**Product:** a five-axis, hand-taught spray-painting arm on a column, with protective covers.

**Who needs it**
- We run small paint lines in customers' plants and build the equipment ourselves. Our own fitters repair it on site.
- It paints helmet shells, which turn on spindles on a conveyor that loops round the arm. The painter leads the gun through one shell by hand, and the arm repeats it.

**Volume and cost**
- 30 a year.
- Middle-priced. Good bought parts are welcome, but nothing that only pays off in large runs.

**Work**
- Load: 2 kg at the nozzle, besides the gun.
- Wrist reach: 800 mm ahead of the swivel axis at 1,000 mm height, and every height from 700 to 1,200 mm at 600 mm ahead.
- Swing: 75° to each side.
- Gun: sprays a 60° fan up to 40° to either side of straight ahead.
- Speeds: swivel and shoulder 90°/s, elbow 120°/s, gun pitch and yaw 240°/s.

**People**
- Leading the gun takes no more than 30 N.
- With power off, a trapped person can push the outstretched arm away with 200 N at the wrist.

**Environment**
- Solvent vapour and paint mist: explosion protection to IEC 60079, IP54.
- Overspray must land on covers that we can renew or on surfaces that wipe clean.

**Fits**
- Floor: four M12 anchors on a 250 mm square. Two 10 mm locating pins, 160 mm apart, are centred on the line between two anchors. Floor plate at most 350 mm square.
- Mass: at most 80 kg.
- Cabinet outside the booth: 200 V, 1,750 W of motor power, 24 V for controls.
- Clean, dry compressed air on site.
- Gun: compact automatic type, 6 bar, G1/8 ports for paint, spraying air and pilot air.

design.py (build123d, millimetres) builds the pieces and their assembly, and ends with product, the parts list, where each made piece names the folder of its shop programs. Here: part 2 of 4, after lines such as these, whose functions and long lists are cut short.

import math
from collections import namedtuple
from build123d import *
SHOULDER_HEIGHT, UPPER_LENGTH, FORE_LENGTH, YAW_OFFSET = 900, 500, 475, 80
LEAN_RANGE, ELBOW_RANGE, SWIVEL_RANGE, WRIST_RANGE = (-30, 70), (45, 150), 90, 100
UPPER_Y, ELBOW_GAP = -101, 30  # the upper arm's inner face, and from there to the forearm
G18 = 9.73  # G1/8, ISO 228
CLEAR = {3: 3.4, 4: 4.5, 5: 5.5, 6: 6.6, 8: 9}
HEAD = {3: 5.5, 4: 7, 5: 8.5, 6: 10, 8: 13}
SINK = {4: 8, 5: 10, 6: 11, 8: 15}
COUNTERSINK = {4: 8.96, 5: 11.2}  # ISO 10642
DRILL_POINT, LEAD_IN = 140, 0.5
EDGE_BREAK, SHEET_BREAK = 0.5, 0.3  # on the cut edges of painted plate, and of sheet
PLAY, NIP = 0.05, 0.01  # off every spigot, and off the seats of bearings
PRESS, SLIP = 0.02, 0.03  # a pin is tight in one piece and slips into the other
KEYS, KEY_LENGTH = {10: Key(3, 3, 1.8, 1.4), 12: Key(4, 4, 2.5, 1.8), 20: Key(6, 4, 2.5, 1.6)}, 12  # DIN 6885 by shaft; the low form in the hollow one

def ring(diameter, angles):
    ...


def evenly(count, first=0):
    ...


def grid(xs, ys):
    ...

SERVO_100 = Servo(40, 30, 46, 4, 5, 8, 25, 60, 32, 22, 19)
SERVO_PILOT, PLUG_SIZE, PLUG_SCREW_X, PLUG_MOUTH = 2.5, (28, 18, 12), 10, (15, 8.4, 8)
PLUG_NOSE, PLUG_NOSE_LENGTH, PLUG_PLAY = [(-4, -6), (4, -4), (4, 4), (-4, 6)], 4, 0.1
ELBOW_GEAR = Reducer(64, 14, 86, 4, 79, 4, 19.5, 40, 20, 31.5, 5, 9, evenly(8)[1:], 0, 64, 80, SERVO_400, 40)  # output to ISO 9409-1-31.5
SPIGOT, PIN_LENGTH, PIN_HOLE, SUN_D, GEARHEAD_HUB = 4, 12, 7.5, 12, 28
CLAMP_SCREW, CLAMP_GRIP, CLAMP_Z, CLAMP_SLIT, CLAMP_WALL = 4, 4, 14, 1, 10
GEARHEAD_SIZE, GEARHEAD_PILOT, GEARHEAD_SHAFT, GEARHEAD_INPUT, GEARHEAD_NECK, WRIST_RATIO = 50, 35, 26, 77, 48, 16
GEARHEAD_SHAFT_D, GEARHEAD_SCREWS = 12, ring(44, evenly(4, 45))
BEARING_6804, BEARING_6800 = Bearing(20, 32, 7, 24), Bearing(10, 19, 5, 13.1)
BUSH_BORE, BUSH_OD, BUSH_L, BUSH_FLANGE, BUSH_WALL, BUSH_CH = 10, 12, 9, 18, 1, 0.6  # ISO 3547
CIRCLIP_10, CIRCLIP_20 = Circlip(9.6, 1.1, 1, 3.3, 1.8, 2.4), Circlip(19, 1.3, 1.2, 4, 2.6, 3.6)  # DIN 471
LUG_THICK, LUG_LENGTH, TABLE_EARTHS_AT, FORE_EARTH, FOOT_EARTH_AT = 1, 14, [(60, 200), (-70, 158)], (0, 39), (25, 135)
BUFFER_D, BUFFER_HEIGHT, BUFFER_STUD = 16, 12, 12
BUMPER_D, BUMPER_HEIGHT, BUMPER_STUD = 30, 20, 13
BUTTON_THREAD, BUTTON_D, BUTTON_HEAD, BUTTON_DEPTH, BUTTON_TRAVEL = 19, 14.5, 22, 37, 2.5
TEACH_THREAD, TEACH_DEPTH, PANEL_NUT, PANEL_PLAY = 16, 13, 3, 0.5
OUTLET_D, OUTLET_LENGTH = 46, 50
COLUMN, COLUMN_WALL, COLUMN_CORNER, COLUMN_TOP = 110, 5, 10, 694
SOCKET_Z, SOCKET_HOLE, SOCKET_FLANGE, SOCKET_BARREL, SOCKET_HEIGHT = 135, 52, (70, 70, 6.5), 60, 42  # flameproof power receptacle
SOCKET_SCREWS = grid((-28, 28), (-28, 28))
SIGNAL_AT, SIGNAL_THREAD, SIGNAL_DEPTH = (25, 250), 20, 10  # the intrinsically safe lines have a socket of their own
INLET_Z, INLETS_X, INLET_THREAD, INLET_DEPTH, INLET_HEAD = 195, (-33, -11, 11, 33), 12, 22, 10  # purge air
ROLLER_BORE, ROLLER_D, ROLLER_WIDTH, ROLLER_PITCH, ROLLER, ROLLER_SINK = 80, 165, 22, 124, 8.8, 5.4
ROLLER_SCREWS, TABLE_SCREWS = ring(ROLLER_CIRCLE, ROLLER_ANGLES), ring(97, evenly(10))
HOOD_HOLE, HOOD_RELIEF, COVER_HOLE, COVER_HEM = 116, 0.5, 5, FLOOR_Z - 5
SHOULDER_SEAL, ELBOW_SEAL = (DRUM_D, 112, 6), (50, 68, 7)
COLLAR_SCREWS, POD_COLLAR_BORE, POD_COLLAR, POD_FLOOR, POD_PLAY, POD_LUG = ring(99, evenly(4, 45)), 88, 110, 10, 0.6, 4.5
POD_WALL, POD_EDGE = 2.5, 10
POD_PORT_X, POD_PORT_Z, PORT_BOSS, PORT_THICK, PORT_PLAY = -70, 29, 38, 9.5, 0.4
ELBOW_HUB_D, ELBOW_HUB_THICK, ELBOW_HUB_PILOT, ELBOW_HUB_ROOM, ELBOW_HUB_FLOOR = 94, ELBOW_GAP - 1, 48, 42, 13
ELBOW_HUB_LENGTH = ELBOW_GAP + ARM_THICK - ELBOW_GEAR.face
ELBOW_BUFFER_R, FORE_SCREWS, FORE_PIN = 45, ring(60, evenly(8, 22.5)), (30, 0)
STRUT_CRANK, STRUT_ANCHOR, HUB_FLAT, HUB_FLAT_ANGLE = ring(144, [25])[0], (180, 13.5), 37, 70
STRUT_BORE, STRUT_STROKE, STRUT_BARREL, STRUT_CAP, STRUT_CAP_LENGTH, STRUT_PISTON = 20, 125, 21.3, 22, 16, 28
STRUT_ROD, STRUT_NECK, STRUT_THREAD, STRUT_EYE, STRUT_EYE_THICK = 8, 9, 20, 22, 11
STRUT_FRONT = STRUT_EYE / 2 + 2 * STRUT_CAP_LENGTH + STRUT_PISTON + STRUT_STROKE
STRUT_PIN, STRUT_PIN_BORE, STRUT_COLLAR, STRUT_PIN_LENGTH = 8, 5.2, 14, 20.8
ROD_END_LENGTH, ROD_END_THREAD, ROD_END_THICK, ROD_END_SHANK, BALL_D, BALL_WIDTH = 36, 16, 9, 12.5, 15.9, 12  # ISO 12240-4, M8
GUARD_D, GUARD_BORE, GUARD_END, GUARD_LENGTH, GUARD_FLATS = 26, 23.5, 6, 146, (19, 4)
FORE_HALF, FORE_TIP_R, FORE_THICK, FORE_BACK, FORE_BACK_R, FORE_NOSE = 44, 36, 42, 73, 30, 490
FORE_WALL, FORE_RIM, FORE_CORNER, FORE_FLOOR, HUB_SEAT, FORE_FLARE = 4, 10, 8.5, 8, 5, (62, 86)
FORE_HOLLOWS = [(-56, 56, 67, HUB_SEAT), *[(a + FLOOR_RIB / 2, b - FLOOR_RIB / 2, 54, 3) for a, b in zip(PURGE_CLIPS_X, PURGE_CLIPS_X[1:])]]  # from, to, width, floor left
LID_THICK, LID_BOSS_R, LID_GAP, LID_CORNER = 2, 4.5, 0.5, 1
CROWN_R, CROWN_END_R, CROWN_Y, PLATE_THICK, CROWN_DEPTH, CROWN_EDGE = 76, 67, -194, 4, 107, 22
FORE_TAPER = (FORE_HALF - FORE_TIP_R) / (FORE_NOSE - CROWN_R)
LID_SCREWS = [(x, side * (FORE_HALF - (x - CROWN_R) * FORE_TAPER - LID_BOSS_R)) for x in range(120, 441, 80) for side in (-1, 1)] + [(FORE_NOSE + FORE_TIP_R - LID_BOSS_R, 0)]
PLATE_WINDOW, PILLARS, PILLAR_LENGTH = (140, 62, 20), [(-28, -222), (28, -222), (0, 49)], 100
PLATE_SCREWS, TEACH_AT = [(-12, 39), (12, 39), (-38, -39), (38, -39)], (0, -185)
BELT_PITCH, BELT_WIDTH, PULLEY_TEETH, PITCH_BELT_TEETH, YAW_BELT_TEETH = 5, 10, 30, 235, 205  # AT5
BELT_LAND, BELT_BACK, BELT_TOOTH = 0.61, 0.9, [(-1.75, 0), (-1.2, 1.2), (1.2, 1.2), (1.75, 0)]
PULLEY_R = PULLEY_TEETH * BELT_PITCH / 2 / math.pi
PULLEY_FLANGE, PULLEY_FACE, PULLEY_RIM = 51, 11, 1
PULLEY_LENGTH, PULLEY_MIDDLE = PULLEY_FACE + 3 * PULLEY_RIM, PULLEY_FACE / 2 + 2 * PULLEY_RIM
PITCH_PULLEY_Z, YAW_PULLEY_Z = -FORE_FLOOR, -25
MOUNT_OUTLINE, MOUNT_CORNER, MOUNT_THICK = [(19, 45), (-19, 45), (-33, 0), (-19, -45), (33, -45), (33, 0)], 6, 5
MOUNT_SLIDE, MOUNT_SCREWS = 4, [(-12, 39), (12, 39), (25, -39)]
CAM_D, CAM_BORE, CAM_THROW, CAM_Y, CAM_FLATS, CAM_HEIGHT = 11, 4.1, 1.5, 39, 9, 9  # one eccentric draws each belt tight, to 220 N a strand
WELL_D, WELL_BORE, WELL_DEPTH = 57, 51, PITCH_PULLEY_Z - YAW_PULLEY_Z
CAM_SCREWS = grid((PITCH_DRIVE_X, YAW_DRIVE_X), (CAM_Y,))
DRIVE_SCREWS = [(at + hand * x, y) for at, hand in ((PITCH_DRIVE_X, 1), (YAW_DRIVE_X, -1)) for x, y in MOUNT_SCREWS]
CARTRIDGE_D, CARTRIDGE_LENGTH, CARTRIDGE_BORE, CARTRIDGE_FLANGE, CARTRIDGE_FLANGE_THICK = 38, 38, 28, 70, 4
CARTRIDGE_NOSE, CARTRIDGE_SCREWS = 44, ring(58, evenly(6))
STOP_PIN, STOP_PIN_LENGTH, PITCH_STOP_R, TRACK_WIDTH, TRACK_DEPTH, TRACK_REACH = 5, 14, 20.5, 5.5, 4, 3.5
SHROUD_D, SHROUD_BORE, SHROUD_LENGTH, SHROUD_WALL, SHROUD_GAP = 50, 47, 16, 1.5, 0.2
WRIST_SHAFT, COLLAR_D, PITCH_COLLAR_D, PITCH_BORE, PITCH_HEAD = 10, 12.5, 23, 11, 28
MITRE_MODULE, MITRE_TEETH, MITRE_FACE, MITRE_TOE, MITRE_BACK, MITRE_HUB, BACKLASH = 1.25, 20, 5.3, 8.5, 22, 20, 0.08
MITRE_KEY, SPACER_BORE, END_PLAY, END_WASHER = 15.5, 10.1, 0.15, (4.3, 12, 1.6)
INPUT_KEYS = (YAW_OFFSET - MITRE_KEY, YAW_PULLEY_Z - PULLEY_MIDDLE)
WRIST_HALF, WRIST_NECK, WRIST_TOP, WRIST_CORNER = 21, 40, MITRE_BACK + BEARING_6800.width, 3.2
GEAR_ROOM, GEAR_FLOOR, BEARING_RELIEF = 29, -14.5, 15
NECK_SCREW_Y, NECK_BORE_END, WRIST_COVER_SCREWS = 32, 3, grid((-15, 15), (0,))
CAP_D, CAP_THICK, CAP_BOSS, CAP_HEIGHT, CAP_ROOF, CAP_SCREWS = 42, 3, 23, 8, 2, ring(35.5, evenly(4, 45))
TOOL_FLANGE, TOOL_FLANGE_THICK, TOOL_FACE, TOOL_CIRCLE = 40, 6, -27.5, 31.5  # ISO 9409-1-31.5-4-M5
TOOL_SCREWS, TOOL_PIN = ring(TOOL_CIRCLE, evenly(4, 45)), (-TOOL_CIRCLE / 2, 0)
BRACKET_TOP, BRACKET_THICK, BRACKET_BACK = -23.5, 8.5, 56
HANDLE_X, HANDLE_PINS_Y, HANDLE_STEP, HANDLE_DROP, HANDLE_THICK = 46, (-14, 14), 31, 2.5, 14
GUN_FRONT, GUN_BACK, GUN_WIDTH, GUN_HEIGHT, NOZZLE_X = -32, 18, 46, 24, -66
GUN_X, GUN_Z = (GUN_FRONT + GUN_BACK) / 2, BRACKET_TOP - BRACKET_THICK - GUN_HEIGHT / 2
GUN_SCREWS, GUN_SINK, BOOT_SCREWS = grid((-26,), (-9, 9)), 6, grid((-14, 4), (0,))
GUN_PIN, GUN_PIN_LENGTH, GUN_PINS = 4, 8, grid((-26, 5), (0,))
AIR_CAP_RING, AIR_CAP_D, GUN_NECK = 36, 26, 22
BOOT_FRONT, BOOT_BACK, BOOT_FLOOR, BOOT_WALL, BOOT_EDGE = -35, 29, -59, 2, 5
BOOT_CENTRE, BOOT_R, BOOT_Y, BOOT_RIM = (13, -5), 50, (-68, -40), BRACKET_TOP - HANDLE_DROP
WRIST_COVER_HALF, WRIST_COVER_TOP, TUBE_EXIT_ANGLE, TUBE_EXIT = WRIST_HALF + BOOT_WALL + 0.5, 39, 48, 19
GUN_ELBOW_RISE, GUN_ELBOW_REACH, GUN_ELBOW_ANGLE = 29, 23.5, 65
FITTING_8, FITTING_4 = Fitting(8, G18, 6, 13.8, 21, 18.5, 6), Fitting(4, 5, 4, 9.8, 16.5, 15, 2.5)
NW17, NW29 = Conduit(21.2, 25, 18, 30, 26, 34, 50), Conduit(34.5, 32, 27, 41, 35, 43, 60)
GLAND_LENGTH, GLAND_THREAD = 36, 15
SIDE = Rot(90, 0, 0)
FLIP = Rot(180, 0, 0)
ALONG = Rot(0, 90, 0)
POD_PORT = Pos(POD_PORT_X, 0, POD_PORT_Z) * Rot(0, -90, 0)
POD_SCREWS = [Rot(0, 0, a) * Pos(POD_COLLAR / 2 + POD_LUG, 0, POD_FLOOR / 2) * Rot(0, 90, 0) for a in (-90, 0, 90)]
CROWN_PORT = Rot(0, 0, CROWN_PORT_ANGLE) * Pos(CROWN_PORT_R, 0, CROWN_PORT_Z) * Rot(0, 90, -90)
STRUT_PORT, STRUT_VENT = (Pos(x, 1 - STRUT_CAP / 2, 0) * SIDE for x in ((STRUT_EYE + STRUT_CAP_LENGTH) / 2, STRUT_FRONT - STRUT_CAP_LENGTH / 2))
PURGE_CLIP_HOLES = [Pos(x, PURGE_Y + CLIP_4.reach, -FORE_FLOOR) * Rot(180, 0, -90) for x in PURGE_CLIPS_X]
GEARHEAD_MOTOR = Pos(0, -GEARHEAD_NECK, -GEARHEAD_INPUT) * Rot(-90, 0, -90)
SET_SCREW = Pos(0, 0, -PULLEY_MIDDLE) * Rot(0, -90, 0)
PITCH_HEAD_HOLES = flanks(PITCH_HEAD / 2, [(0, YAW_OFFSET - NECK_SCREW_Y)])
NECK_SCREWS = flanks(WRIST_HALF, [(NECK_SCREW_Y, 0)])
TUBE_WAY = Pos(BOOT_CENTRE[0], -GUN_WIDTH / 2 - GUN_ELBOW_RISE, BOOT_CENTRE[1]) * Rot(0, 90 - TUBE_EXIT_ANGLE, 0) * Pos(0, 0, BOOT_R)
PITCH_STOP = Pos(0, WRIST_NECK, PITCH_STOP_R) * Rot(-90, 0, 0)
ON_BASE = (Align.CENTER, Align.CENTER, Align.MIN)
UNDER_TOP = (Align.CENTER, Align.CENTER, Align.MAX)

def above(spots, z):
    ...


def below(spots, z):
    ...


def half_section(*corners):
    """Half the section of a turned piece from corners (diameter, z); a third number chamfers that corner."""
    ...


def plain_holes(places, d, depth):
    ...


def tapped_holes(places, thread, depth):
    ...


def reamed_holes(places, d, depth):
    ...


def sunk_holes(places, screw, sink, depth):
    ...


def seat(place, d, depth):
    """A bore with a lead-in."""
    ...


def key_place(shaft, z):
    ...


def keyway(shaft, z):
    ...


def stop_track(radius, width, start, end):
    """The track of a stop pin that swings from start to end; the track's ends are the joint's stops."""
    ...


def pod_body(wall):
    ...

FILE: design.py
def make_elbow_pod_cover():
    with BuildPart() as pod:
        add(pod_body(0))
        add(pod_body(POD_WALL), mode=Mode.SUBTRACT)
        with Locations(*POD_SCREWS):
            Box(POD_FLOOR, 16, POD_LUG, align=UNDER_TOP)
        seat(FLIP, POD_COLLAR + POD_PLAY, POD_FLOOR)
        plain_holes(POD_SCREWS, CLEAR[4], POD_LUG)
        with Locations(POD_PORT):
            Cylinder(PORT_BOSS / 2, PORT_THICK, align=UNDER_TOP)
        plain_holes([POD_PORT], NW17.thread + PORT_PLAY, PORT_THICK)
    return pod.part


# ---- Forearm
def elbow_track():
    return stop_track(ELBOW_BUFFER_R, BUFFER_D + 1, *[180 + limit for limit in ELBOW_RANGE])


def make_strut_pin():
    """Its screw clamps the rod end's ball, and leaves the cylinder's narrower eye free."""
    collar, journal = (ELBOW_GAP - BALL_WIDTH) / 2, STRUT_PIN - PLAY
    with BuildPart() as pin:
        revolve(half_section((STRUT_PIN_BORE, 0), (STRUT_COLLAR, 0), (STRUT_COLLAR, collar, LEAD_IN), (journal, collar), (journal, STRUT_PIN_LENGTH, 0.3),
                             (STRUT_PIN_BORE, STRUT_PIN_LENGTH)), Axis.Z)
    return pin.part


def make_rod_guard():
    """Covers the rod over its whole stroke; its tapped end is the rod end's lock nut."""
    across, height = GUARD_FLATS
    with BuildPart() as guard:
        revolve(half_section((STRUT_ROD, 0), (GUARD_D, 0), (GUARD_D, GUARD_LENGTH), (GUARD_BORE, GUARD_LENGTH), (GUARD_BORE, GUARD_END), (STRUT_ROD, GUARD_END)), Axis.Z)
        with PolarLocations(across / 2, 2):
            Box(GUARD_D, GUARD_D, height, align=(Align.MIN, Align.CENTER, Align.MIN), mode=Mode.SUBTRACT)
    return guard.part


def make_elbow_hub():
    neck, pilot, spigot = ELBOW_SEAL[0], ELBOW_HUB_PILOT - PLAY, ELBOW_GEAR.centre - PLAY
    floor, end = ELBOW_HUB_LENGTH - ELBOW_HUB_FLOOR, ELBOW_HUB_LENGTH + SPIGOT
    with BuildPart() as hub:
        revolve(half_section(
            (0, floor), (ELBOW_HUB_ROOM, floor), (ELBOW_HUB_ROOM, -SPIGOT, LEAD_IN), (pilot, -SPIGOT, LEAD_IN), (pilot, 0), (ELBOW_HUB_D, 0, LEAD_IN),
            (ELBOW_HUB_D, ELBOW_HUB_THICK, LEAD_IN), (neck, ELBOW_HUB_THICK, LEAD_IN), (neck, ELBOW_HUB_LENGTH, 1.5), (spigot, ELBOW_HUB_LENGTH),
            (spigot, end, LEAD_IN), (0, end)), Axis.Z)
        extrude(elbow_track(), ELBOW_HUB_THICK, dir=(0, 0, 1), mode=Mode.SUBTRACT)
        with PolarLocations(HUB_FLAT, 1, HUB_FLAT_ANGLE):  # the rod guard passes here
            Box(ELBOW_HUB_D, ELBOW_HUB_D, ELBOW_HUB_THICK, align=(Align.MIN, Align.CENTER, Align.MIN), mode=Mode.SUBTRACT)
        tapped_holes(below(FORE_SCREWS, 0), 6, 14)
        reamed_holes(below([FORE_PIN], 0), 6 - PRESS, PIN_HOLE)
        plain_holes(above(output_screws(ELBOW_GEAR), ELBOW_HUB_LENGTH), CLEAR[5], ELBOW_HUB_FLOOR)
        reamed_holes(above(output_pin(ELBOW_GEAR), ELBOW_HUB_LENGTH), 5 - PRESS, PIN_HOLE)
    return hub.part


def forearm_outline(inset=0):
    half, tip, back = FORE_HALF - inset, FORE_TIP_R - inset, inset - FORE_BACK
    with BuildSketch() as outline:
        with BuildLine():
            Polyline((FORE_NOSE, tip), (CROWN_R, half), (back, half), (back, -half), (CROWN_R, -half), (FORE_NOSE, -tip))
            ThreePointArc((FORE_NOSE, -tip), (FORE_NOSE + tip, 0), (FORE_NOSE, tip))
        make_face()
        fillet(outline.vertices().group_by(Axis.X)[0], FORE_BACK_R - inset)
    return outline.sketch


def crown_outline(inset=0):
    taper = math.degrees(math.asin((CROWN_R - CROWN_END_R) / CROWN_Y))
    root = ring(2 * (CROWN_R - inset), (taper, 90, 180 - taper))
    end = [(x, CROWN_Y + y) for x, y in ring(2 * (CROWN_END_R - inset), (180 - taper, 270, taper))]
    with BuildSketch() as outline:
        with BuildLine():
            for arc, onward in ((root, end), (end, root)):
                ThreePointArc(*arc)
                Line(arc[-1], onward[0])
        make_face()
    return outline.sketch


def make_forearm():
    wrist, inner = Pos(FORE_LENGTH, 0, 0), FORE_HALF - FORE_RIM
    with BuildPart() as arm:
        extrude(forearm_outline(), FORE_THICK, dir=(0, 0, -1))
        with BuildSketch(Plane.XY.offset(-FORE_THICK)) as channel:
            add(forearm_outline(FORE_WALL))
            split(bisect_by=Plane.YZ.offset(FORE_FLARE[1]))
            flare = FORE_HALF - FORE_WALL - (FORE_FLARE[1] - CROWN_R) * FORE_TAPER
            side = [(FORE_WALL - FORE_BACK, -inner), (FORE_FLARE[0], -inner), (FORE_FLARE[1], -flare)]
            Polygon(*side, *[(x, -y) for x, y in reversed(side)], align=None)
            with Locations(*LID_SCREWS):
                Circle(LID_BOSS_R, mode=Mode.SUBTRACT)
            roots = [v for v in channel.vertices() if any(abs(math.dist((v.X, v.Y), s) - LID_BOSS_R) < 0.01 and abs(v.Y - s[1]) > 0.01 for s in LID_SCREWS)]
            fillet(roots + [v for v in channel.vertices() if abs(v.X - FORE_FLARE[1]) < 0.01], FORE_CORNER)
            fillet(channel.vertices().group_by(Axis.X)[0], FORE_BACK_R - FORE_RIM)
        extrude(amount=FORE_THICK - FORE_FLOOR, mode=Mode.SUBTRACT)
        for start, end, width, floor in FORE_HOLLOWS:
            with BuildSketch(Plane.XY.offset(-FORE_FLOOR)):
                with Locations(((start + end) / 2, 0)):
                    RectangleRounded(end - start, width, 16)
            extrude(amount=FORE_FLOOR - floor, mode=Mode.SUBTRACT)
        seat(Pos(), ELBOW_HUB_PILOT, FORE_FLOOR)
        seat(wrist, CARTRIDGE_D, FORE_FLOOR)
        plain_holes(above(FORE_SCREWS, 0), CLEAR[6], FORE_FLOOR)
        plain_holes([Pos(*FORE_PIN)], 6 + SLIP, FORE_FLOOR)
        plain_holes([Pos(*STRUT_CRANK)], 5, FORE_FLOOR)
        plain_holes([wrist * p for p in above(CARTRIDGE_SCREWS, 0)], 4, FORE_FLOOR)
        tapped_holes(below(LID_SCREWS, -FORE_THICK), 3, 7)
        tapped_holes(PURGE_CLIP_HOLES, 3, 4.5)
        tapped_holes(below([*DRIVE_SCREWS, *CAM_SCREWS, *PLATE_SCREWS, FORE_EARTH], -FORE_THICK), 4, 10)
    return arm.part


def make_forearm_lid():
    with BuildPart() as lid:
        with BuildSketch() as outline:
            add(forearm_outline())
            add(crown_outline(-LID_GAP), mode=Mode.SUBTRACT)  # the liquid gasket fills this slit
            fillet(outline.vertices().sort_by(Axis.X)[:2], LID_CORNER)
        extrude(amount=LID_THICK)
        chamfer(lid.faces().filter_by(Plane.XY).edges(), SHEET_BREAK)
        plain_holes(below(LID_SCREWS, 0), CLEAR[3], LID_THICK)
    return lid.part


def make_pod_plate():
    with BuildPart() as plate:
        with BuildSketch():
            add(crown_outline())
            RectangleRounded(*PLATE_WINDOW, mode=Mode.SUBTRACT)
        extrude(amount=PLATE_THICK)
        chamfer(plate.faces().filter_by(Plane.XY).edges(), EDGE_BREAK)
        plain_holes(below([*DRIVE_SCREWS, *CAM_SCREWS, FORE_EARTH], 0), CLEAR[4], PLATE_THICK)
        with Locations(*below(PLATE_SCREWS, 0)):
            CounterSinkHole(CLEAR[4] / 2, COUNTERSINK[4] / 2, counter_sink_angle=90)
        plain_holes(below(PILLARS, 0), 4, PLATE_THICK)
    return plate.part


def crown_body(wall):
    with BuildPart() as body:
        extrude(crown_outline(wall), CROWN_DEPTH - wall, dir=(0, 0, -1))
        fillet(body.faces().sort_by(Axis.Z)[0].edges(), CROWN_EDGE - wall)
    return body.part


def make_wrist_pod_cover():
    with BuildPart() as pod:
        add(crown_body(0))
        add(crown_body(POD_WALL), mode=Mode.SUBTRACT)
        with Locations(*above(PILLARS, -PILLAR_LENGTH)):
            Cylinder(6, CROWN_DEPTH - PILLAR_LENGTH - 1.5, align=UNDER_TOP)
        plain_holes(above(PILLARS, -PILLAR_LENGTH), COVER_HOLE, CROWN_DEPTH)
        with Locations(CROWN_PORT):
            Cylinder(PORT_BOSS / 2, PORT_THICK, align=UNDER_TOP)
        plain_holes([CROWN_PORT], NW17.thread + PORT_PLAY, PORT_THICK)
        plain_holes(below([TEACH_AT], -CROWN_DEPTH), TEACH_THREAD + PANEL_PLAY, POD_WALL)
    return pod.part


def drive_mount(hand, well):
    """Carries one wrist drive, and slides on its slots as the eccentric in its notch is turned."""
    with BuildPart() as mount:
        with BuildSketch() as outline:
            Polygon(*[(hand * x, y) for x, y in MOUNT_OUTLINE[::hand]], align=None)
            fillet(outline.vertices(), MOUNT_CORNER)
            with Locations(*[(hand * x, y) for x, y in MOUNT_SCREWS]):
                SlotCenterToCenter(MOUNT_SLIDE, CLEAR[4], mode=Mode.SUBTRACT)
            with Locations((0, CAM_Y - CAM_THROW + CAM_D / 2)):
                SlotCenterToCenter(CAM_D, CAM_D + 2 * PLAY, rotation=90, mode=Mode.SUBTRACT)
        extrude(amount=MOUNT_THICK)
        if well:
            Cylinder(WELL_D / 2, well + MOUNT_THICK, align=ON_BASE)
            plain_holes([FLIP], WELL_BORE, well)
        seat(Pos(0, 0, well) * FLIP, GEARHEAD_PILOT, MOUNT_THICK)
        plain_holes(below(GEARHEAD_SCREWS, well), CLEAR[4], MOUNT_THICK)
    return mount.part


def make_pitch_mount():
    return drive_mount(1, WELL_DEPTH)


def make_yaw_mount():
    return drive_mount(-1, 0)


def make_belt_eccentric():
    with BuildPart() as cam:
        with BuildSketch():
            RegularPolygon(CAM_FLATS / 2, 6, major_radius=False)
        extrude(amount=CAM_HEIGHT)
        Cylinder(CAM_D / 2, MOUNT_THICK, align=ON_BASE)
        plain_holes([Pos(0, CAM_THROW, CAM_HEIGHT)], CAM_BORE, CAM_HEIGHT)
    return cam.part


# ---- Wrist
def pitch_track():
    return stop_track(PITCH_STOP_R, TRACK_WIDTH, 270 - WRIST_RANGE, 270 + WRIST_RANGE)


def make_wrist_cartridge():
    bore, width, pilot = BEARING_6804.outer - NIP, BEARING_6804.width, CARTRIDGE_D - PLAY
    barrel, nose = SHROUD_BORE - 2 * SHROUD_GAP, CARTRIDGE_LENGTH - TRACK_DEPTH - 0.5
    with BuildPart() as cartridge:
        revolve(half_section(
            (bore, -FORE_FLOOR, LEAD_IN), (pilot, -FORE_FLOOR, LEAD_IN), (pilot, 0), (CARTRIDGE_FLANGE, 0), (CARTRIDGE_FLANGE, CARTRIDGE_FLANGE_THICK, LEAD_IN),
            (barrel, CARTRIDGE_FLANGE_THICK), (barrel, nose, LEAD_IN), (CARTRIDGE_NOSE, nose), (CARTRIDGE_NOSE, CARTRIDGE_LENGTH, LEAD_IN), (bore, CARTRIDGE_LENGTH, LEAD_IN),
            (bore, CARTRIDGE_LENGTH - width), (CARTRIDGE_BORE, CARTRIDGE_LENGTH - width), (CARTRIDGE_BORE, width - FORE_FLOOR), (bore, width - FORE_FLOOR)), Axis.Z)
        extrude(Pos(0, 0, CARTRIDGE_LENGTH) * pitch_track(), TRACK_DEPTH, dir=(0, 0, -1), mode=Mode.SUBTRACT)
        with Locations(*above(CARTRIDGE_SCREWS, CARTRIDGE_FLANGE_THICK)):
            CounterSinkHole(CLEAR[4] / 2, COUNTERSINK[4] / 2, counter_sink_angle=90)
    return cartridge.part


def make_pitch_shaft():
    journal, head, groove = BEARING_6804.bore, PITCH_HEAD - PLAY, PITCH_PULLEY_Z - PULLEY_LENGTH
    neck, front, rear = YAW_OFFSET - WRIST_NECK, YAW_OFFSET - MITRE_BACK, YAW_PULLEY_Z + END_PLAY
    front_seat, shoulder = BEARING_6800.outer - NIP, front - BEARING_6800.width
    with BuildPart() as shaft:
        revolve(half_section(
            (BUSH_OD - NIP, rear, BUSH_WALL), (journal, rear, 0.3), (journal, groove - CIRCLIP_20.slot), (CIRCLIP_20.groove, groove - CIRCLIP_20.slot),
            (CIRCLIP_20.groove, groove), (journal, groove), (journal, neck),
            (head, neck), (head, front, LEAD_IN), (front_seat, front, LEAD_IN), (front_seat, shoulder), (BEARING_RELIEF, shoulder), (BEARING_RELIEF, shoulder - 1),
            (PITCH_BORE, shoulder - 1), (PITCH_BORE, YAW_PULLEY_Z + BUSH_L), (BUSH_OD - NIP, YAW_PULLEY_Z + BUSH_L)), Axis.Z)
        keyway(journal, PITCH_PULLEY_Z - PULLEY_MIDDLE)
        plain_holes(PITCH_HEAD_HOLES, 4, PITCH_HEAD / 2)
    return shaft.part


def make_pitch_shroud():
    """Spaces the pitch shaft's head from the bearing, and shuts bearing and stop track off from the spray by a grease-filled gap."""
    bore, hub = BEARING_6804.bore + PLAY, YAW_OFFSET - WRIST_NECK - CARTRIDGE_LENGTH
    with BuildPart() as shroud:
        revolve(half_section((bore, 0, LEAD_IN), (SHROUD_D, 0), (SHROUD_D, SHROUD_LENGTH, 0.3), (SHROUD_BORE, SHROUD_LENGTH, 0.3), (SHROUD_BORE, SHROUD_WALL),
                             (PITCH_COLLAR_D, SHROUD_WALL), (PITCH_COLLAR_D, hub), (bore, hub)), Axis.Z)
        plain_holes([Pos(0, -PITCH_STOP_R, SHROUD_WALL)], STOP_PIN + 2 * PLAY, SHROUD_WALL)
    return shroud.part


def make_input_shaft():
    groove, head, journal, step = YAW_PULLEY_Z - PULLEY_LENGTH, YAW_OFFSET - MITRE_TOE, BUSH_BORE - SLIP, YAW_PULLEY_Z + BUSH_L
    with BuildPart() as shaft:
        revolve(half_section(
            (0, groove - 2.2), (journal, groove - 2.2, 0.3), (journal, groove - CIRCLIP_10.slot), (CIRCLIP_10.groove, groove - CIRCLIP_10.slot),
            (CIRCLIP_10.groove, groove), (journal, groove), (journal, step), (WRIST_SHAFT, step + 1), (WRIST_SHAFT, head), (COLLAR_D, head), (COLLAR_D, head + 1.5), (0, head + 1.5)), Axis.Z)
        for z in INPUT_KEYS:
            keyway(WRIST_SHAFT, z)
    return shaft.part


def make_yaw_shaft():
    """Its lower end is the tool flange, whose pin also runs in the housing's stop track."""
    rim, flange, collar, top = TOOL_FLANGE - PLAY, TOOL_FACE + TOOL_FLANGE_THICK, GEAR_FLOOR - BEARING_6800.width, WRIST_TOP - 0.5
    with BuildPart() as shaft:
        revolve(half_section((0, TOOL_FACE), (rim, TOOL_FACE, LEAD_IN), (rim, flange, 0.3), (COLLAR_D, flange), (COLLAR_D, collar), (WRIST_SHAFT, collar),
                             (WRIST_SHAFT, top, LEAD_IN), (0, top)), Axis.Z)
        keyway(WRIST_SHAFT, MITRE_KEY)
        tapped_holes([Pos(0, 0, top)], 4, 10)
        plain_holes(below(TOOL_SCREWS, TOOL_FACE), 5, TOOL_FLANGE_THICK)
        plain_holes(below([TOOL_PIN], TOOL_FACE), STOP_PIN - PRESS, TOOL_FLANGE_THICK)
    return shaft.part


def make_gear_spacer():
    with BuildPart() as spacer:
        revolve(half_section((SPACER_BORE, GEAR_FLOOR), (COLLAR_D, GEAR_FLOOR), (COLLAR_D, MITRE_TOE), (SPACER_BORE, MITRE_TOE)), Axis.Z)
    return spacer.part


def yaw_track():
    return stop_track(TOOL_CIRCLE / 2, TRACK_WIDTH, 180 - WRIST_RANGE, 180 + WRIST_RANGE)


def make_wrist_housing():
    with BuildPart() as housing:
        with BuildSketch(Plane.XY.offset(-WRIST_HALF)):
            with Locations((0, (WRIST_NECK - WRIST_HALF) / 2)):
                RectangleRounded(2 * WRIST_HALF, WRIST_NECK + WRIST_HALF, WRIST_CORNER)
        extrude(amount=WRIST_HALF + WRIST_TOP)
        seat(Pos(0, 0, WRIST_TOP), GEAR_ROOM, WRIST_TOP - GEAR_FLOOR)
        seat(Pos(0, 0, GEAR_FLOOR), BEARING_6800.outer - NIP, BEARING_6800.width)
        Hole(BEARING_RELIEF / 2)
        seat(Pos(0, WRIST_NECK, 0) * Rot(-90, 0, 0), PITCH_HEAD, WRIST_NECK - NECK_BORE_END)
        with Locations(*NECK_SCREWS):  # the cones leave no play between housing and pitch shaft
            CounterSinkHole(CLEAR[4] / 2, COUNTERSINK[4] / 2, WRIST_HALF / 2, counter_sink_angle=90)
        extrude(Pos(0, 0, -WRIST_HALF) * yaw_track(), TRACK_DEPTH, dir=(0, 0, 1), mode=Mode.SUBTRACT)
        reamed_holes([PITCH_STOP], STOP_PIN - PRESS, 9)
        tapped_holes(above(CAP_SCREWS, WRIST_TOP), 3, 6)
        tapped_holes([SIDE * p for p in above(WRIST_COVER_SCREWS, WRIST_HALF)], 3, 7)
    return housing.part


def make_wrist_cap():
    spigot, bore = GEAR_ROOM - PLAY, BEARING_6800.outer - NIP
    with BuildPart() as cap:
        revolve(half_section(
            (bore, -SPIGOT, LEAD_IN), (spigot, -SPIGOT, LEAD_IN), (spigot, 0), (CAP_D, 0), (CAP_D, CAP_THICK, 0.3), (CAP_BOSS, CAP_THICK),
            (CAP_BOSS, CAP_HEIGHT, 1), (0, CAP_HEIGHT), (0, CAP_HEIGHT - CAP_ROOF), (BEARING_RELIEF, CAP_HEIGHT - CAP_ROOF), (BEARING_RELIEF, END_PLAY),
            (bore, END_PLAY)), Axis.Z)
        plain_holes(below(CAP_SCREWS, 0), CLEAR[3], CAP_THICK)
    return cap.part

def make_gun_bracket():
    depth = HANDLE_DROP + HANDLE_THICK
    with BuildPart() as bracket:
        with BuildSketch():
            with Locations(((GUN_FRONT + BRACKET_BACK) / 2, 0)):
                RectangleRounded(BRACKET_BACK - GUN_FRONT, GUN_WIDTH, WRIST_CORNER)
        extrude(amount=-depth)
        with Locations((HANDLE_STEP, 0, -HANDLE_DROP)):  # the tail swings under the pitch shroud
            Box(BRACKET_BACK, GUN_WIDTH, depth, align=(Align.MIN, Align.CENTER, Align.MIN), mode=Mode.SUBTRACT)
        with Locations((HANDLE_STEP, 0, -BRACKET_THICK)):
            Box(HANDLE_STEP - GUN_FRONT, GUN_WIDTH, depth, align=(Align.MAX, Align.CENTER, Align.MAX), mode=Mode.SUBTRACT)
        seat(Pos(), TOOL_FLANGE, BRACKET_TOP - TOOL_FACE)
        with Locations(*below(TOOL_SCREWS, -BRACKET_THICK)):
            CounterSinkHole(CLEAR[5] / 2, COUNTERSINK[5] / 2, counter_sink_angle=90)
        for spots, d in (([TOOL_PIN], STOP_PIN + SLIP), (GUN_SCREWS, 5), (GUN_PINS, GUN_PIN - PRESS), ([(HANDLE_X, 0)], 8), (grid((HANDLE_X,), HANDLE_PINS_Y), 6 + SLIP)):
            plain_holes(above(spots, 0), d, depth)
    return bracket.part


def make_wrist_cover():
    with BuildPart() as cover:
        for wall, mode in ((0, Mode.ADD), (BOOT_WALL, Mode.SUBTRACT)):
            with BuildPart(mode=mode) as body:
                with Locations((0, wall - WRIST_HALF - BOOT_WALL)):
                    Box(2 * (WRIST_COVER_HALF - wall), 2 * WRIST_NECK, 2 * (WRIST_COVER_TOP - wall), align=(Align.CENTER, Align.MIN, Align.CENTER))
                fillet(body.edges(), BOOT_EDGE - wall)
        split(bisect_by=Plane.XY.offset(-WRIST_HALF))
        split(bisect_by=Plane.XZ.offset(-WRIST_NECK))
        plain_holes([SIDE * p for p in above(WRIST_COVER_SCREWS, WRIST_HALF + BOOT_WALL)], CLEAR[3], BOOT_WALL)
    return cover.part


def boot_body(wall):
    """The round cheek, and the tray that reaches from it under the gun."""
    front, floor = BOOT_FRONT + wall, BOOT_FLOOR + wall
    with BuildPart() as body:
        with BuildSketch(Plane.XZ.offset(-BOOT_Y[1])) as cheek:
            with Locations(BOOT_CENTRE):
                Circle(BOOT_R - wall)
            split(bisect_by=Plane.YZ.offset(BOOT_CENTRE[0]))
            with Locations(BOOT_CENTRE):
                Rectangle(BOOT_CENTRE[0] - front, 2 * (BOOT_R - wall), align=(Align.MAX, Align.CENTER))
            fillet(cheek.vertices().group_by(Axis.X)[0], BOOT_EDGE + 1 - wall)
        extrude(amount=BOOT_Y[1] - BOOT_Y[0] - wall)
        fillet(body.faces().sort_by(Axis.Y)[0].edges(), BOOT_EDGE - wall)
        with BuildSketch(Plane.XZ.offset(-GUN_WIDTH / 2)) as tray:
            with Locations((front, floor)):
                Rectangle(BOOT_BACK - wall - front, BOOT_RIM - floor, align=Align.MIN)
            fillet(tray.vertices().group_by(Axis.Y)[0], BOOT_EDGE + 1 - wall)
        extrude(amount=GUN_WIDTH / 2 - BOOT_Y[1] + BOOT_WALL - wall)
    return body.part


def make_gun_boot():
    sole = GUN_Z - GUN_HEIGHT / 2
    with BuildPart() as boot:
        add(boot_body(0))
        add(boot_body(BOOT_WALL), mode=Mode.SUBTRACT)
        with Locations((GUN_BACK, BOOT_Y[1], BRACKET_TOP - BRACKET_THICK - 0.5)):  # the bracket's tail passes over the rear wall
            Box(BOOT_R, 2 * BOOT_R, BOOT_R, align=Align.MIN, mode=Mode.SUBTRACT)
        with BuildSketch(Plane.YZ.offset(BOOT_FRONT)):
            with Locations((GUN_WIDTH / 2, GUN_Z)):
                SlotCenterToCenter(GUN_WIDTH, GUN_NECK + 1)
        extrude(amount=BOOT_EDGE, mode=Mode.SUBTRACT)
        plain_holes([TUBE_WAY], TUBE_EXIT, BOOT_EDGE)
        with Locations(*above(BOOT_SCREWS, sole)):
            Cylinder(6, 2, align=UNDER_TOP)
        plain_holes(above(BOOT_SCREWS, sole), CLEAR[3], BOOT_EDGE)
    return boot.part


# ---- Bought units
def case_screws(gear):
    return ring(gear.circle, evenly(8, 22.5))


def output_screws(gear):
    return ring(gear.out_circle, gear.out_angles)


def output_pin(gear):
    return ring(gear.out_circle, [gear.pin_angle])


def servo_screws(servo):
    return ring(servo.circle, evenly(4, 45))


def servo_section(servo, fluted=True):
    with BuildSketch() as section:
        RectangleRounded(servo.square, servo.square, servo.square / 12)
        if fluted:
            with PolarLocations(servo.circle / 2 + 5, 4, 45):
                SlotCenterToCenter(10, HEAD[servo.screw] + 2, mode=Mode.SUBTRACT)
    return section.sketch


def servo_plug(servo):
    """The keyed socket in the stator's flank; x runs toward the shaft's end."""
    return Pos(servo.square / 2, 0, PLUG_SIZE[0] / 2 - servo.stator) * Rot(0, 90, 180)


def plug_screws(servo):
    return [servo_plug(servo) * Pos(side * PLUG_SCREW_X, 0) for side in (-1, 1)]


def plug_nose(play=0):
    with BuildSketch() as nose:
        Polygon(*PLUG_NOSE, align=None)
        offset(amount=1 - play)
    return nose.sketch


def make_motor_plug(side):
    """Takes the winding's, the brake's and the encoder's cores; the cables leave along x, to this side."""
    length, _, height = PLUG_SIZE
    with BuildPart() as plug:
        Box(*PLUG_SIZE, align=ON_BASE)
        extrude(plug_nose(PLUG_PLAY), -PLUG_NOSE_LENGTH)
        with BuildSketch(Plane.YZ.offset(side * length / 2)):
            with Locations((0, height / 2)):
                SlotOverall(*PLUG_MOUTH[:2])
        extrude(amount=-side * PLUG_MOUTH[2], mode=Mode.SUBTRACT)
        plain_holes([Pos(-side * PLUG_SCREW_X, 0, height)], CLEAR[3], height)
    return plug.part


def make_servo_stator(servo):
    with BuildPart() as stator:
        extrude(servo_section(servo), -servo.stator)
        extrude(servo_section(servo, fluted=False), -servo.flange)
        Cylinder((servo.pilot - PLAY) / 2, SERVO_PILOT, align=ON_BASE)
        Hole(servo.shaft / 2 + 0.02)
        plain_holes([Pos(0, 0, -10)], servo.rotor + 1, servo.stator - 18)
        plain_holes(above(servo_screws(servo), 0), CLEAR[servo.screw], servo.flange)
        extrude(servo_plug(servo) * plug_nose(), -PLUG_NOSE_LENGTH - PLUG_PLAY, mode=Mode.SUBTRACT)
        plain_holes(plug_screws(servo), 3, 6)
    return stator.part


def make_servo_rotor(servo):
    tail = -servo.stator - servo.brake - 8
    with BuildPart() as rotor:
        revolve(half_section((0, tail), (servo.shaft, tail), (servo.shaft, 8.1 - servo.stator), (servo.rotor, 8.1 - servo.stator), (servo.rotor, -10.1),
                             (servo.shaft, -10.1), (servo.shaft, servo.shaft_length, LEAD_IN), (0, servo.shaft_length)), Axis.Z)
    return rotor.part


def make_servo_brake(servo):
    with BuildPart() as brake:
        with BuildSketch(Plane.XY.offset(-servo.stator)):
            add(servo_section(servo))
        extrude(amount=-servo.brake)
        Hole(servo.shaft / 2 + 0.2)
    return brake.part


def make_servo_encoder(servo):
    front = -servo.stator - servo.brake
    with BuildPart() as encoder:
        with BuildSketch(Plane.XY.offset(front)):
            add(servo_section(servo))
        extrude(amount=-servo.encoder)
        plain_holes([Pos(0, 0, front)], servo.shaft + 2, 9)
    return encoder.part


def clamp_screw(servo):
    """Where the head of a clamp hub's screw bears, from the motor's face."""
    return Pos(servo.shaft / 2 + 3.5, CLAMP_GRIP, CLAMP_Z) * Rot(-90, 0, 0)


def slit_hub(face, servo):
    with Locations(face):
        Box(servo.shaft + CLAMP_WALL, CLAMP_SLIT, servo.shaft_length, align=(Align.MIN, Align.CENTER, Align.MIN), mode=Mode.SUBTRACT)
    plain_holes([face * clamp_screw(servo) * FLIP], HEAD[CLAMP_SCREW] + 0.4, servo.square)
    plain_holes([face * clamp_screw(servo)], CLEAR[CLAMP_SCREW], CLAMP_GRIP)
    plain_holes([face * clamp_screw(servo)], CLAMP_SCREW, servo.square)


def make_reducer_case(gear):
    servo, adapter = gear.servo, gear.servo.shaft_length - gear.back
    room = servo.shaft + 2 * CLAMP_WALL + 2
    with BuildPart() as case:
        revolve(half_section((0, gear.nose), (gear.pilot - PLAY, gear.nose, LEAD_IN), (gear.pilot - PLAY, 0), (gear.flange, 0), (gear.flange, -gear.thick),
                             (gear.body - PLAY, -gear.thick), (gear.body - PLAY, adapter, 1), (0, adapter)), Axis.Z)
        with BuildSketch(Plane.XY.offset(-gear.back)):
            add(servo_section(servo, fluted=False))
        extrude(amount=servo.shaft_length)
        revolve(half_section((0, gear.nose), (gear.output + 0.04, gear.nose), (gear.output + 0.04, 8), (gear.output + 8.04, 8), (gear.output + 8.04, -30),
                             (room, -30), (room, 3 - gear.back), (servo.pilot, 3 - gear.back), (servo.pilot, -gear.back),
                             (0, -gear.back)), Axis.Z, mode=Mode.SUBTRACT)
        plain_holes(above(case_screws(gear), 0), CLEAR[gear.screw], gear.thick)
        plain_holes(below(servo_screws(servo), -gear.back), servo.screw, 14)
        plain_holes([Pos(0, 0, -gear.back) * clamp_screw(servo) * FLIP], SINK[CLAMP_SCREW], servo.square)
    return case.part


def make_reducer_output(gear):
    with BuildPart() as carrier:  # planets and output bearings are drawn as one collar
        revolve(half_section((0, gear.face), (gear.output, gear.face, LEAD_IN), (gear.output, 7.95), (gear.output + 8, 7.95), (gear.output + 8, -29.95),
                             (SUN_D + 0.04, -29.95), (SUN_D + 0.04, -10), (0, -10)), Axis.Z)
        seat(Pos(0, 0, gear.face), gear.centre, SPIGOT + 2)
        plain_holes(above(output_screws(gear), gear.face), gear.out_screw, gear.out_depth)
        plain_holes(above(output_pin(gear), gear.face), gear.out_screw + SLIP, PIN_LENGTH / 2)
    return carrier.part


def make_reducer_input(gear):
    servo, hub = gear.servo, gear.servo.shaft + 2 * CLAMP_WALL
    with BuildPart() as sun:  # sun shaft with its clamp hub
        revolve(half_section((0, -10.1), (SUN_D, -10.1), (SUN_D, -31), (hub, -31), (hub, 6 - gear.back), (servo.shaft, 6 - gear.back),
                             (servo.shaft, servo.shaft_length + 1 - gear.back), (0, servo.shaft_length + 1 - gear.back)), Axis.Z)
        slit_hub(Pos(0, 0, -gear.back), servo)
    return sun.part


def make_gearhead_case():
    with BuildPart() as case:
        Cylinder(GEARHEAD_SIZE / 2 - 0.2, GEARHEAD_INPUT, align=UNDER_TOP)
        Cylinder((GEARHEAD_PILOT - PLAY) / 2, 2, align=ON_BASE)
        with BuildSketch(Plane(GEARHEAD_MOTOR)):
            add(servo_section(SERVO_100, fluted=False))
        extrude(amount=GEARHEAD_NECK + SERVO_100.square / 2)
        plain_holes([Pos(0, 0, 2)], GEARHEAD_SHAFT_D + 0.04, GEARHEAD_INPUT)
        plain_holes([Pos(0, 0, -20)], 30, 30)
        plain_holes([GEARHEAD_MOTOR * FLIP], SERVO_100.pilot, 3)
        plain_holes([GEARHEAD_MOTOR * FLIP], GEARHEAD_HUB + 0.04, GEARHEAD_NECK + 8)
        plain_holes([GEARHEAD_MOTOR * clamp_screw(SERVO_100) * FLIP], SINK[CLAMP_SCREW], GEARHEAD_SIZE)
        plain_holes(above(GEARHEAD_SCREWS, 0), 4, 7)
        plain_holes([GEARHEAD_MOTOR * p for p in below(servo_screws(SERVO_100), 0)], SERVO_100.screw, 9)
    return case.part


def make_gearhead_output():
    d, tail = GEARHEAD_SHAFT_D, GEARHEAD_HUB / 2 + 0.5 - GEARHEAD_INPUT
    with BuildPart() as shaft:
        revolve(half_section((0, GEARHEAD_SHAFT), (d, GEARHEAD_SHAFT, LEAD_IN), (d, -20.05), (29, -20.05), (29, -49.95), (d, -49.95), (d, tail), (0, tail)), Axis.Z)
        with Locations(key_place(d, GEARHEAD_SHAFT - PULLEY_MIDDLE)):
            add(make_key(d))
    return shaft.part


def make_gearhead_input():
    with BuildPart() as hub:
        with Locations((0, 0, 4)):
            Cylinder(GEARHEAD_HUB / 2, GEARHEAD_NECK + 3.9, align=ON_BASE)
        plain_holes([FLIP], SERVO_100.shaft, SERVO_100.shaft_length + 1)
        slit_hub(Pos(), SERVO_100)
    return hub.part


def make_pulley(bore, boss=0, set_screw=False):
    with BuildPart() as pulley:
        with BuildSketch(Plane.XY.offset(-2 * PULLEY_RIM)):
            Circle(PULLEY_R - BELT_LAND)
            with PolarLocations(PULLEY_R - BELT_LAND, PULLEY_TEETH):
                Polygon((0.2, 2), (-1.35, 1.28), (-1.35, -1.28), (0.2, -2), align=None, mode=Mode.SUBTRACT)
        extrude(amount=-PULLEY_FACE)
        with Locations((0, 0, -PULLEY_RIM), (0, 0, PULLEY_RIM - PULLEY_LENGTH)):
            Cylinder(PULLEY_FLANGE / 2, PULLEY_RIM, align=UNDER_TOP)
        if boss:
            Cylinder(boss / 2, PULLEY_RIM, align=UNDER_TOP)
        Hole(bore / 2)
        Box(bore / 2 + KEYS[bore].hub_depth, KEYS[bore].width, PULLEY_LENGTH, align=(Align.MIN, Align.CENTER, Align.MAX), mode=Mode.SUBTRACT)
        if set_screw:
            plain_holes([SET_SCREW * Pos(0, 0, PULLEY_R)], 4, PULLEY_R)
    return pulley.part


def make_belt(teeth):
    run, wrap = (teeth - PULLEY_TEETH) * BELT_PITCH / 2, math.pi * PULLEY_R

    def inside(along, depth):
        lap, along = divmod(along, run + wrap)
        turn, r = max(along - run, 0) / PULLEY_R, PULLEY_R - BELT_LAND + 0.02 - depth
        x, y = min(along, run) + r * math.sin(turn), r * math.cos(turn)
        return (run - x, -y) if lap else (x, y)

    with BuildPart() as belt:
        with BuildSketch():
            with Locations((run / 2, 0)):
                SlotCenterToCenter(run, 2 * (PULLEY_R + BELT_BACK))
            Polygon(*[inside((k + 0.5) * BELT_PITCH + u, depth) for k in range(teeth) for u, depth in BELT_TOOTH][::-1], align=None, mode=Mode.SUBTRACT)
        extrude(amount=BELT_WIDTH)
    return belt.part


def mitre_gap(scale):
    """The gap between two teeth on the back cone, scaled toward the apex."""
    r = MITRE_MODULE * MITRE_TEETH / 2
    cone, pressure = r * math.sqrt(2), math.radians(20)
    flank = []
    for height in (-1.2, -0.8, -0.4, 0, 0.4, 0.8, 1.2):
        radius = cone + height * MITRE_MODULE
        roll = math.acos(min(cone * math.cos(pressure) / radius, 1))
        half = (math.pi * MITRE_MODULE / 2 + BACKLASH) / 2 / cone + math.tan(roll) - roll - math.tan(pressure) + pressure
        out = (radius * math.cos(half) - cone) / math.sqrt(2)
        flank.append(Vector(r + out, radius * math.sin(half), r - out) * scale)
    return Wire.make_polygon(flank + [Vector(p.X, -p.Y, p.Z) for p in reversed(flank)])


def make_mitre_gear():
    d, tip = MITRE_MODULE * MITRE_TEETH, MITRE_MODULE / math.sqrt(2)
    toe = 1 - MITRE_FACE / (d / math.sqrt(2))
    with BuildPart() as gear:
        revolve(half_section(
            (WRIST_SHAFT, MITRE_TOE), (2 * (d * toe - MITRE_TOE), MITRE_TOE), ((d + 2 * tip) * toe, (d / 2 - tip) * toe), (d + 2 * tip, d / 2 - tip),
            (MITRE_HUB, d - MITRE_HUB / 2), (MITRE_HUB, MITRE_BACK - 1), (COLLAR_D, MITRE_BACK - 1), (COLLAR_D, MITRE_BACK), (WRIST_SHAFT, MITRE_BACK)), Axis.Z)
        with PolarLocations(0, MITRE_TEETH, 90 / MITRE_TEETH):
            add(Solid.make_loft([mitre_gap(toe - 0.08), mitre_gap(1.08)], ruled=True), mode=Mode.SUBTRACT)
        Box(WRIST_SHAFT / 2 + KEYS[WRIST_SHAFT].hub_depth, KEYS[WRIST_SHAFT].width, MITRE_BACK, align=(Align.MIN, Align.CENTER, Align.MIN), mode=Mode.SUBTRACT)
    return gear.part


def make_roller_outer_ring():
    track, middle, gap = ROLLER * 0.707, ROLLER_WIDTH / 2, ROLLER_PITCH + 0.5
    with BuildPart() as outer:
        revolve(half_section((gap, 0), (ROLLER_D, 0, 1), (ROLLER_D, ROLLER_WIDTH, 1), (gap, ROLLER_WIDTH), (gap, middle + track), (gap + 2 * track, middle), (gap, middle - track)), Axis.Z)
        sunk_holes(above(ROLLER_SCREWS, ROLLER_WIDTH), 5, ROLLER_SINK, ROLLER_WIDTH)
    return outer.part


def make_roller_inner_ring():
    track, middle, gap = ROLLER * 0.707, ROLLER_WIDTH / 2, ROLLER_PITCH - 0.5
    with BuildPart() as inner:  # the crossed rollers are one ridge on this ring
        revolve(half_section((ROLLER_BORE, 0, 1), (gap, 0), (gap, middle - track), (ROLLER_PITCH, middle - track), (ROLLER_PITCH + 2 * track, middle),
                             (ROLLER_PITCH, middle + track), (gap, middle + track), (gap, ROLLER_WIDTH), (ROLLER_BORE, ROLLER_WIDTH, 1)), Axis.Z)
        plain_holes(below(TABLE_SCREWS, 0), 5, ROLLER_WIDTH)
    return inner.part


def make_ring(bore, outer, width):
    with BuildPart() as plain:
        Cylinder(outer / 2, width, align=ON_BASE)
        Hole(bore / 2)
    return plain.part


def make_inner_ring(bearing):
    return make_ring(bearing.bore, bearing.split - 0.2, bearing.width)


def make_outer_ring(bearing):
    return make_ring(bearing.split + 0.2, bearing.outer, bearing.width)


def make_lip_seal(bore, outer, width):
    lip, case = bore - 0.6, outer + 0.3
    with BuildPart() as seal:
        revolve(half_section((outer - 2, 0), (case, 0, 0.3), (case, width), (bore + 3, width), (lip, 2), (lip, 1), (bore + 1.5, 1), (bore + 4.5, width - 1.2), (outer - 2, width - 1.2)), Axis.Z)
    return seal.part


def make_circlip(clip):
    inner = clip.groove / 2
    with BuildPart() as circlip:
        with BuildSketch():
            with Locations((0, 0.2 * clip.back)):
                Circle(inner + 0.8 * clip.back)
            Rectangle(clip.gap + 2 * clip.lug, inner + clip.lug, align=(Align.CENTER, Align.MAX))
            Circle(inner + clip.lug - 0.1, mode=Mode.INTERSECT)
            Circle(inner, mode=Mode.SUBTRACT)
            Rectangle(clip.gap, clip.groove, align=(Align.CENTER, Align.MAX), mode=Mode.SUBTRACT)
        extrude(amount=clip.thick)
    return circlip.part


def make_key(shaft):
    with BuildPart() as key:
        with BuildSketch():
            SlotOverall(KEY_LENGTH, KEYS[shaft].width)
        extrude(amount=KEYS[shaft].height)
    return key.part


def make_input_bush():
    lead = BUSH_CH * math.tan(math.radians(20))
    with BuildPart() as bush:
        with Locations((0, 0, BUSH_WALL - BUSH_L)):
            Cylinder(BUSH_OD / 2, BUSH_L, align=(Align.CENTER, Align.CENTER, Align.MIN))
        chamfer(bush.edges().filter_by(GeomType.CIRCLE).sort_by(Axis.Z)[0], BUSH_CH, lead, reference=bush.faces().filter_by(GeomType.CYLINDER)[0])
        Cylinder(BUSH_FLANGE / 2, BUSH_WALL, align=(Align.CENTER, Align.CENTER, Align.MIN))
        Cylinder(BUSH_BORE / 2, 3 * BUSH_L, mode=Mode.SUBTRACT)
        fillet(bush.edges().filter_by(GeomType.CIRCLE).group_by(Axis.Z)[-1].sort_by(SortBy.RADIUS)[0], 0.9 * BUSH_WALL)  # the bend
        with Locations((0, -BUSH_FLANGE / 2, 0)):
            Box(0.1 + 0.008 * BUSH_OD, BUSH_FLANGE, 3 * BUSH_L, mode=Mode.SUBTRACT)  # the joint
    return bush.part


def make_strut_body():
    """The air cylinder: its eye at the origin, its barrel along x."""
    rear, front = STRUT_EYE / 2 + STRUT_CAP_LENGTH, STRUT_FRONT - STRUT_CAP_LENGTH
    gland, way = STRUT_ROD + 2 * PLAY, rear - STRUT_CAP_LENGTH / 2 - 2
    with BuildPart() as barrel:
        revolve(half_section(
            (0, STRUT_EYE / 2), (STRUT_CAP, STRUT_EYE / 2, LEAD_IN), (STRUT_CAP, rear), (STRUT_BARREL, rear), (STRUT_BARREL, front), (STRUT_CAP, front),
            (STRUT_CAP, STRUT_FRONT, LEAD_IN), (gland, STRUT_FRONT), (gland, front), (STRUT_BORE, front), (STRUT_BORE, rear), (4, rear), (4, way), (0, way)), Axis.Z)
    with BuildPart() as body:  # seals, bush and the vent's filter and passage are not drawn
        Cylinder(STRUT_EYE / 2 - 2, STRUT_EYE_THICK)
        Box(STRUT_EYE / 2, STRUT_EYE - 6, STRUT_EYE_THICK, align=(Align.MIN, Align.CENTER, Align.CENTER))
        Hole(STRUT_PIN / 2)
        add(ALONG * barrel.part)
        plain_holes([STRUT_PORT * FLIP], 12, 2)
        plain_holes([STRUT_PORT], FITTING_4.thread, FITTING_4.stud + 2)
        plain_holes([STRUT_PORT], FITTING_4.bore, STRUT_CAP / 2)
        plain_holes([STRUT_VENT * Pos(0, 0, 1)], 4, 4)
    return body.part


def make_strut_rod():
    """Along z, from where its thread ends."""
    piston = STRUT_NECK + STRUT_CAP_LENGTH + STRUT_STROKE
    with BuildPart() as rod:
        revolve(half_section((0, -STRUT_THREAD), (STRUT_ROD, -STRUT_THREAD, 0.8), (STRUT_ROD, piston), (STRUT_BORE - 2 * PLAY, piston),
                             (STRUT_BORE - 2 * PLAY, piston + STRUT_PISTON), (0, piston + STRUT_PISTON)), Axis.Z)
    return rod.part


def make_rod_end_body():
    with BuildPart() as body:
        Cylinder(STRUT_EYE / 2, ROD_END_THICK)
        with Locations(ALONG * Pos(0, 0, ROD_END_LENGTH - 5)):
            add(hexagon_stud(14, 5, ROD_END_SHANK, ROD_END_THREAD))
        with Locations(ALONG * Pos(0, 0, ROD_END_LENGTH - 5 - ROD_END_THREAD)):
            Cone(ROD_END_THICK / 2 - 0.5, ROD_END_SHANK / 2, 6, align=UNDER_TOP)
        Sphere(BALL_D / 2 + 0.02, mode=Mode.SUBTRACT)
        plain_holes([ALONG * Pos(0, 0, ROD_END_LENGTH)], STRUT_ROD, ROD_END_THREAD)
    return body.part


def make_rod_end_ball():
    with BuildPart() as ball:
        Sphere(BALL_D / 2)
        Cylinder(BALL_D, BALL_WIDTH, mode=Mode.INTERSECT)
        Hole(STRUT_PIN / 2)
    return ball.part


def hexagon_stud(flats, height, thread, length):
    with BuildPart() as stud:
        with BuildSketch():
            RegularPolygon(flats / 2, 6, major_radius=False)
        extrude(amount=height)
        Cylinder(thread / 2, length, align=UNDER_TOP)
    return stud.part


def make_bumper():
    with BuildPart() as bumper:  # stud and plate are drawn with the polyurethane
        revolve(half_section((0, -BUMPER_STUD), (8, -BUMPER_STUD, 1), (8, 0), (BUMPER_D, 0), (BUMPER_D, BUMPER_HEIGHT, 1), (0, BUMPER_HEIGHT)), Axis.Z)
    return bumper.part


def make_button_body():
    with BuildPart() as body:  # its spring and contacts are not drawn
        revolve(half_section((0, -BUTTON_DEPTH), (12, -BUTTON_DEPTH), (12, -30), (17, -30), (17, -16), (BUTTON_THREAD, -16), (BUTTON_THREAD, 0), (BUTTON_HEAD, 0),
                             (BUTTON_HEAD, 2, 0.8), (BUTTON_D + 0.2, 2), (BUTTON_D + 0.2, -BUTTON_TRAVEL), (0, -BUTTON_TRAVEL)), Axis.Z)
    return body.part


def make_button_cap():
    with BuildPart() as cap:
        revolve(half_section((0, 0), (BUTTON_D, 0), (BUTTON_D, 2.3, 0.3), (0, 2.3)), Axis.Z)
    return cap.part


def make_teach_socket():
    with BuildPart() as socket:  # drawn shut by its screw cap
        revolve(half_section((0, -TEACH_DEPTH), (8, -TEACH_DEPTH), (8, -9), (TEACH_THREAD, -9), (TEACH_THREAD, -3), (20, -3), (20, 0), (TEACH_THREAD, 0),
                             (TEACH_THREAD, 10, LEAD_IN), (14, 10), (14, 15, 1), (0, 15)), Axis.Z)
    return socket.part


def make_purge_outlet():
    with BuildPart() as outlet:  # valve, spark arrester and switches are not drawn
        add(hexagon_stud(NW17.flats, 12, NW17.thread, GLAND_THREAD))
        revolve(half_section((0, 12), (OUTLET_D, 12, 2), (OUTLET_D, OUTLET_LENGTH, 2), (0, OUTLET_LENGTH)), Axis.Z)
        plain_holes([Pos(3, 0, OUTLET_LENGTH)], 12, OUTLET_LENGTH + GLAND_THREAD)
    return outlet.part


def make_standoff(thread, length, stud):
    with BuildPart() as standoff:
        add(hexagon_stud(HEAD[thread], length, thread, stud))
        plain_holes([Pos(0, 0, length)], thread, 2.5 * thread)
    return standoff.part


def make_buffer():
    with BuildPart() as buffer:  # steel pin and polyurethane sleeve are drawn as one
        Cylinder(BUFFER_D / 2, BUFFER_HEIGHT, align=ON_BASE)
        Cylinder(4, BUFFER_STUD, align=UNDER_TOP)
        with BuildSketch(Plane.XY.offset(BUFFER_HEIGHT)):
            RegularPolygon(2.5, 6, major_radius=False)
        extrude(amount=-4, mode=Mode.SUBTRACT)
    return buffer.part


def make_gland(conduit):
    with BuildPart() as gland:
        add(hexagon_stud(conduit.flats, 7, conduit.thread, GLAND_THREAD))
        Cylinder(conduit.flats / 2 - 1, GLAND_LENGTH, align=ON_BASE)
        Hole(conduit.bore / 2)
    return gland.part


def make_elbow_gland(conduit):
    with BuildPart() as gland:
        add(hexagon_stud(conduit.flats, 7, conduit.thread, GLAND_THREAD))
        Hole(conduit.bore / 2)
        with BuildLine(Plane.XZ) as way:
            FilletPolyline((0, 6), (0, conduit.rise), (conduit.reach, conduit.rise), radius=conduit.bend)
        with BuildSketch(Plane.XY.offset(6)):
            Circle(conduit.flats / 2 - 1)
            Circle(conduit.bore / 2, mode=Mode.SUBTRACT)
        sweep(path=way.wire())
    return gland.part


def make_nut(flats, thread, height):
    with BuildPart() as nut:
        with BuildSketch():
            RegularPolygon(flats / 2, 6, major_radius=False)
        extrude(amount=height)
        Hole(thread / 2)
    return nut.part


def make_earth_lug():
    with BuildPart() as lug:
        Cylinder(4, LUG_THICK, align=ON_BASE)
        Box(LUG_LENGTH, 4, LUG_THICK, align=(Align.MIN, Align.CENTER, Align.MIN))
        with Locations((LUG_LENGTH, 0)):
            Box(7, 4, 4, align=(Align.MAX, Align.CENTER, Align.MIN))
        Hole(2.15)
    return lug.part


def make_base_socket():
    with BuildPart() as socket:  # its contacts, coupling thread and gasket are not drawn
        with BuildSketch():
            RectangleRounded(*SOCKET_FLANGE[:2], 7)
        extrude(amount=SOCKET_FLANGE[2])
        Cylinder(SOCKET_BARREL / 2, SOCKET_HEIGHT, align=ON_BASE)
        Cylinder((SOCKET_HOLE - 1) / 2, COLUMN_WALL, align=UNDER_TOP)
        seat(Pos(0, 0, SOCKET_HEIGHT), SOCKET_BARREL - 10, 28)
        plain_holes(below(SOCKET_SCREWS, 0), CLEAR[5], SOCKET_FLANGE[2])
    return socket.part


def make_signal_socket():
    with BuildPart() as socket:  # its contacts and O-ring are not drawn
        add(hexagon_stud(25, 6, SIGNAL_THREAD, SIGNAL_DEPTH))
        Cylinder(11.5, 24, align=ON_BASE)
        seat(Pos(0, 0, 24), 19, 14)
    return socket.part


def make_purge_inlet():
    with BuildPart() as union:
        add(hexagon_stud(14, INLET_HEAD, INLET_THREAD, INLET_DEPTH))
        Hole(FITTING_4.bore / 2)
        plain_holes([Pos(0, 0, INLET_HEAD), Pos(0, 0, -INLET_DEPTH) * FLIP], FITTING_4.tube, FITTING_4.grip)
    return union.part


def make_tube_fitting(size):
    with BuildPart() as fitting:
        Cylinder(size.thread / 2, size.stud, align=UNDER_TOP)
        Cylinder(size.d / 2, size.length, align=ON_BASE)
        Hole(size.bore / 2)
        plain_holes([Pos(0, 0, size.length)], size.tube, size.grip)
    return fitting.part


def make_gun_elbow():
    mouth = Pos(GUN_ELBOW_REACH, 0, GUN_ELBOW_RISE) * Rot(0, 90, 0)
    with BuildPart() as elbow:
        add(hexagon_stud(13, 8, G18, 6))
        Cylinder(5.5, GUN_ELBOW_RISE, align=ON_BASE)
        with Locations(mouth):
            Cylinder(FITTING_8.d / 2, GUN_ELBOW_REACH + 6, align=UNDER_TOP)
        plain_holes([Pos(0, 0, GUN_ELBOW_RISE)], 5, GUN_ELBOW_RISE + 6)
        plain_holes([mouth], 6, GUN_ELBOW_REACH + 3)
        plain_holes([mouth], FITTING_8.tube, FITTING_8.grip)
    return elbow.part


def make_tube_clip(size):
    r = size.bore / 2 + size.wall
    with BuildPart() as clip:
        with BuildSketch(Plane.XZ):
            with Locations((-size.reach, 0)):
                Rectangle(size.reach + size.width / 2, 2 * size.wall, align=Align.MIN)
            with Locations((-size.reach, r)):
                Circle(r)
                Circle(size.bore / 2, mode=Mode.SUBTRACT)
        extrude(amount=size.width / 2, both=True)
        plain_holes([FLIP], size.hole, 2 * size.wall)
    return clip.part
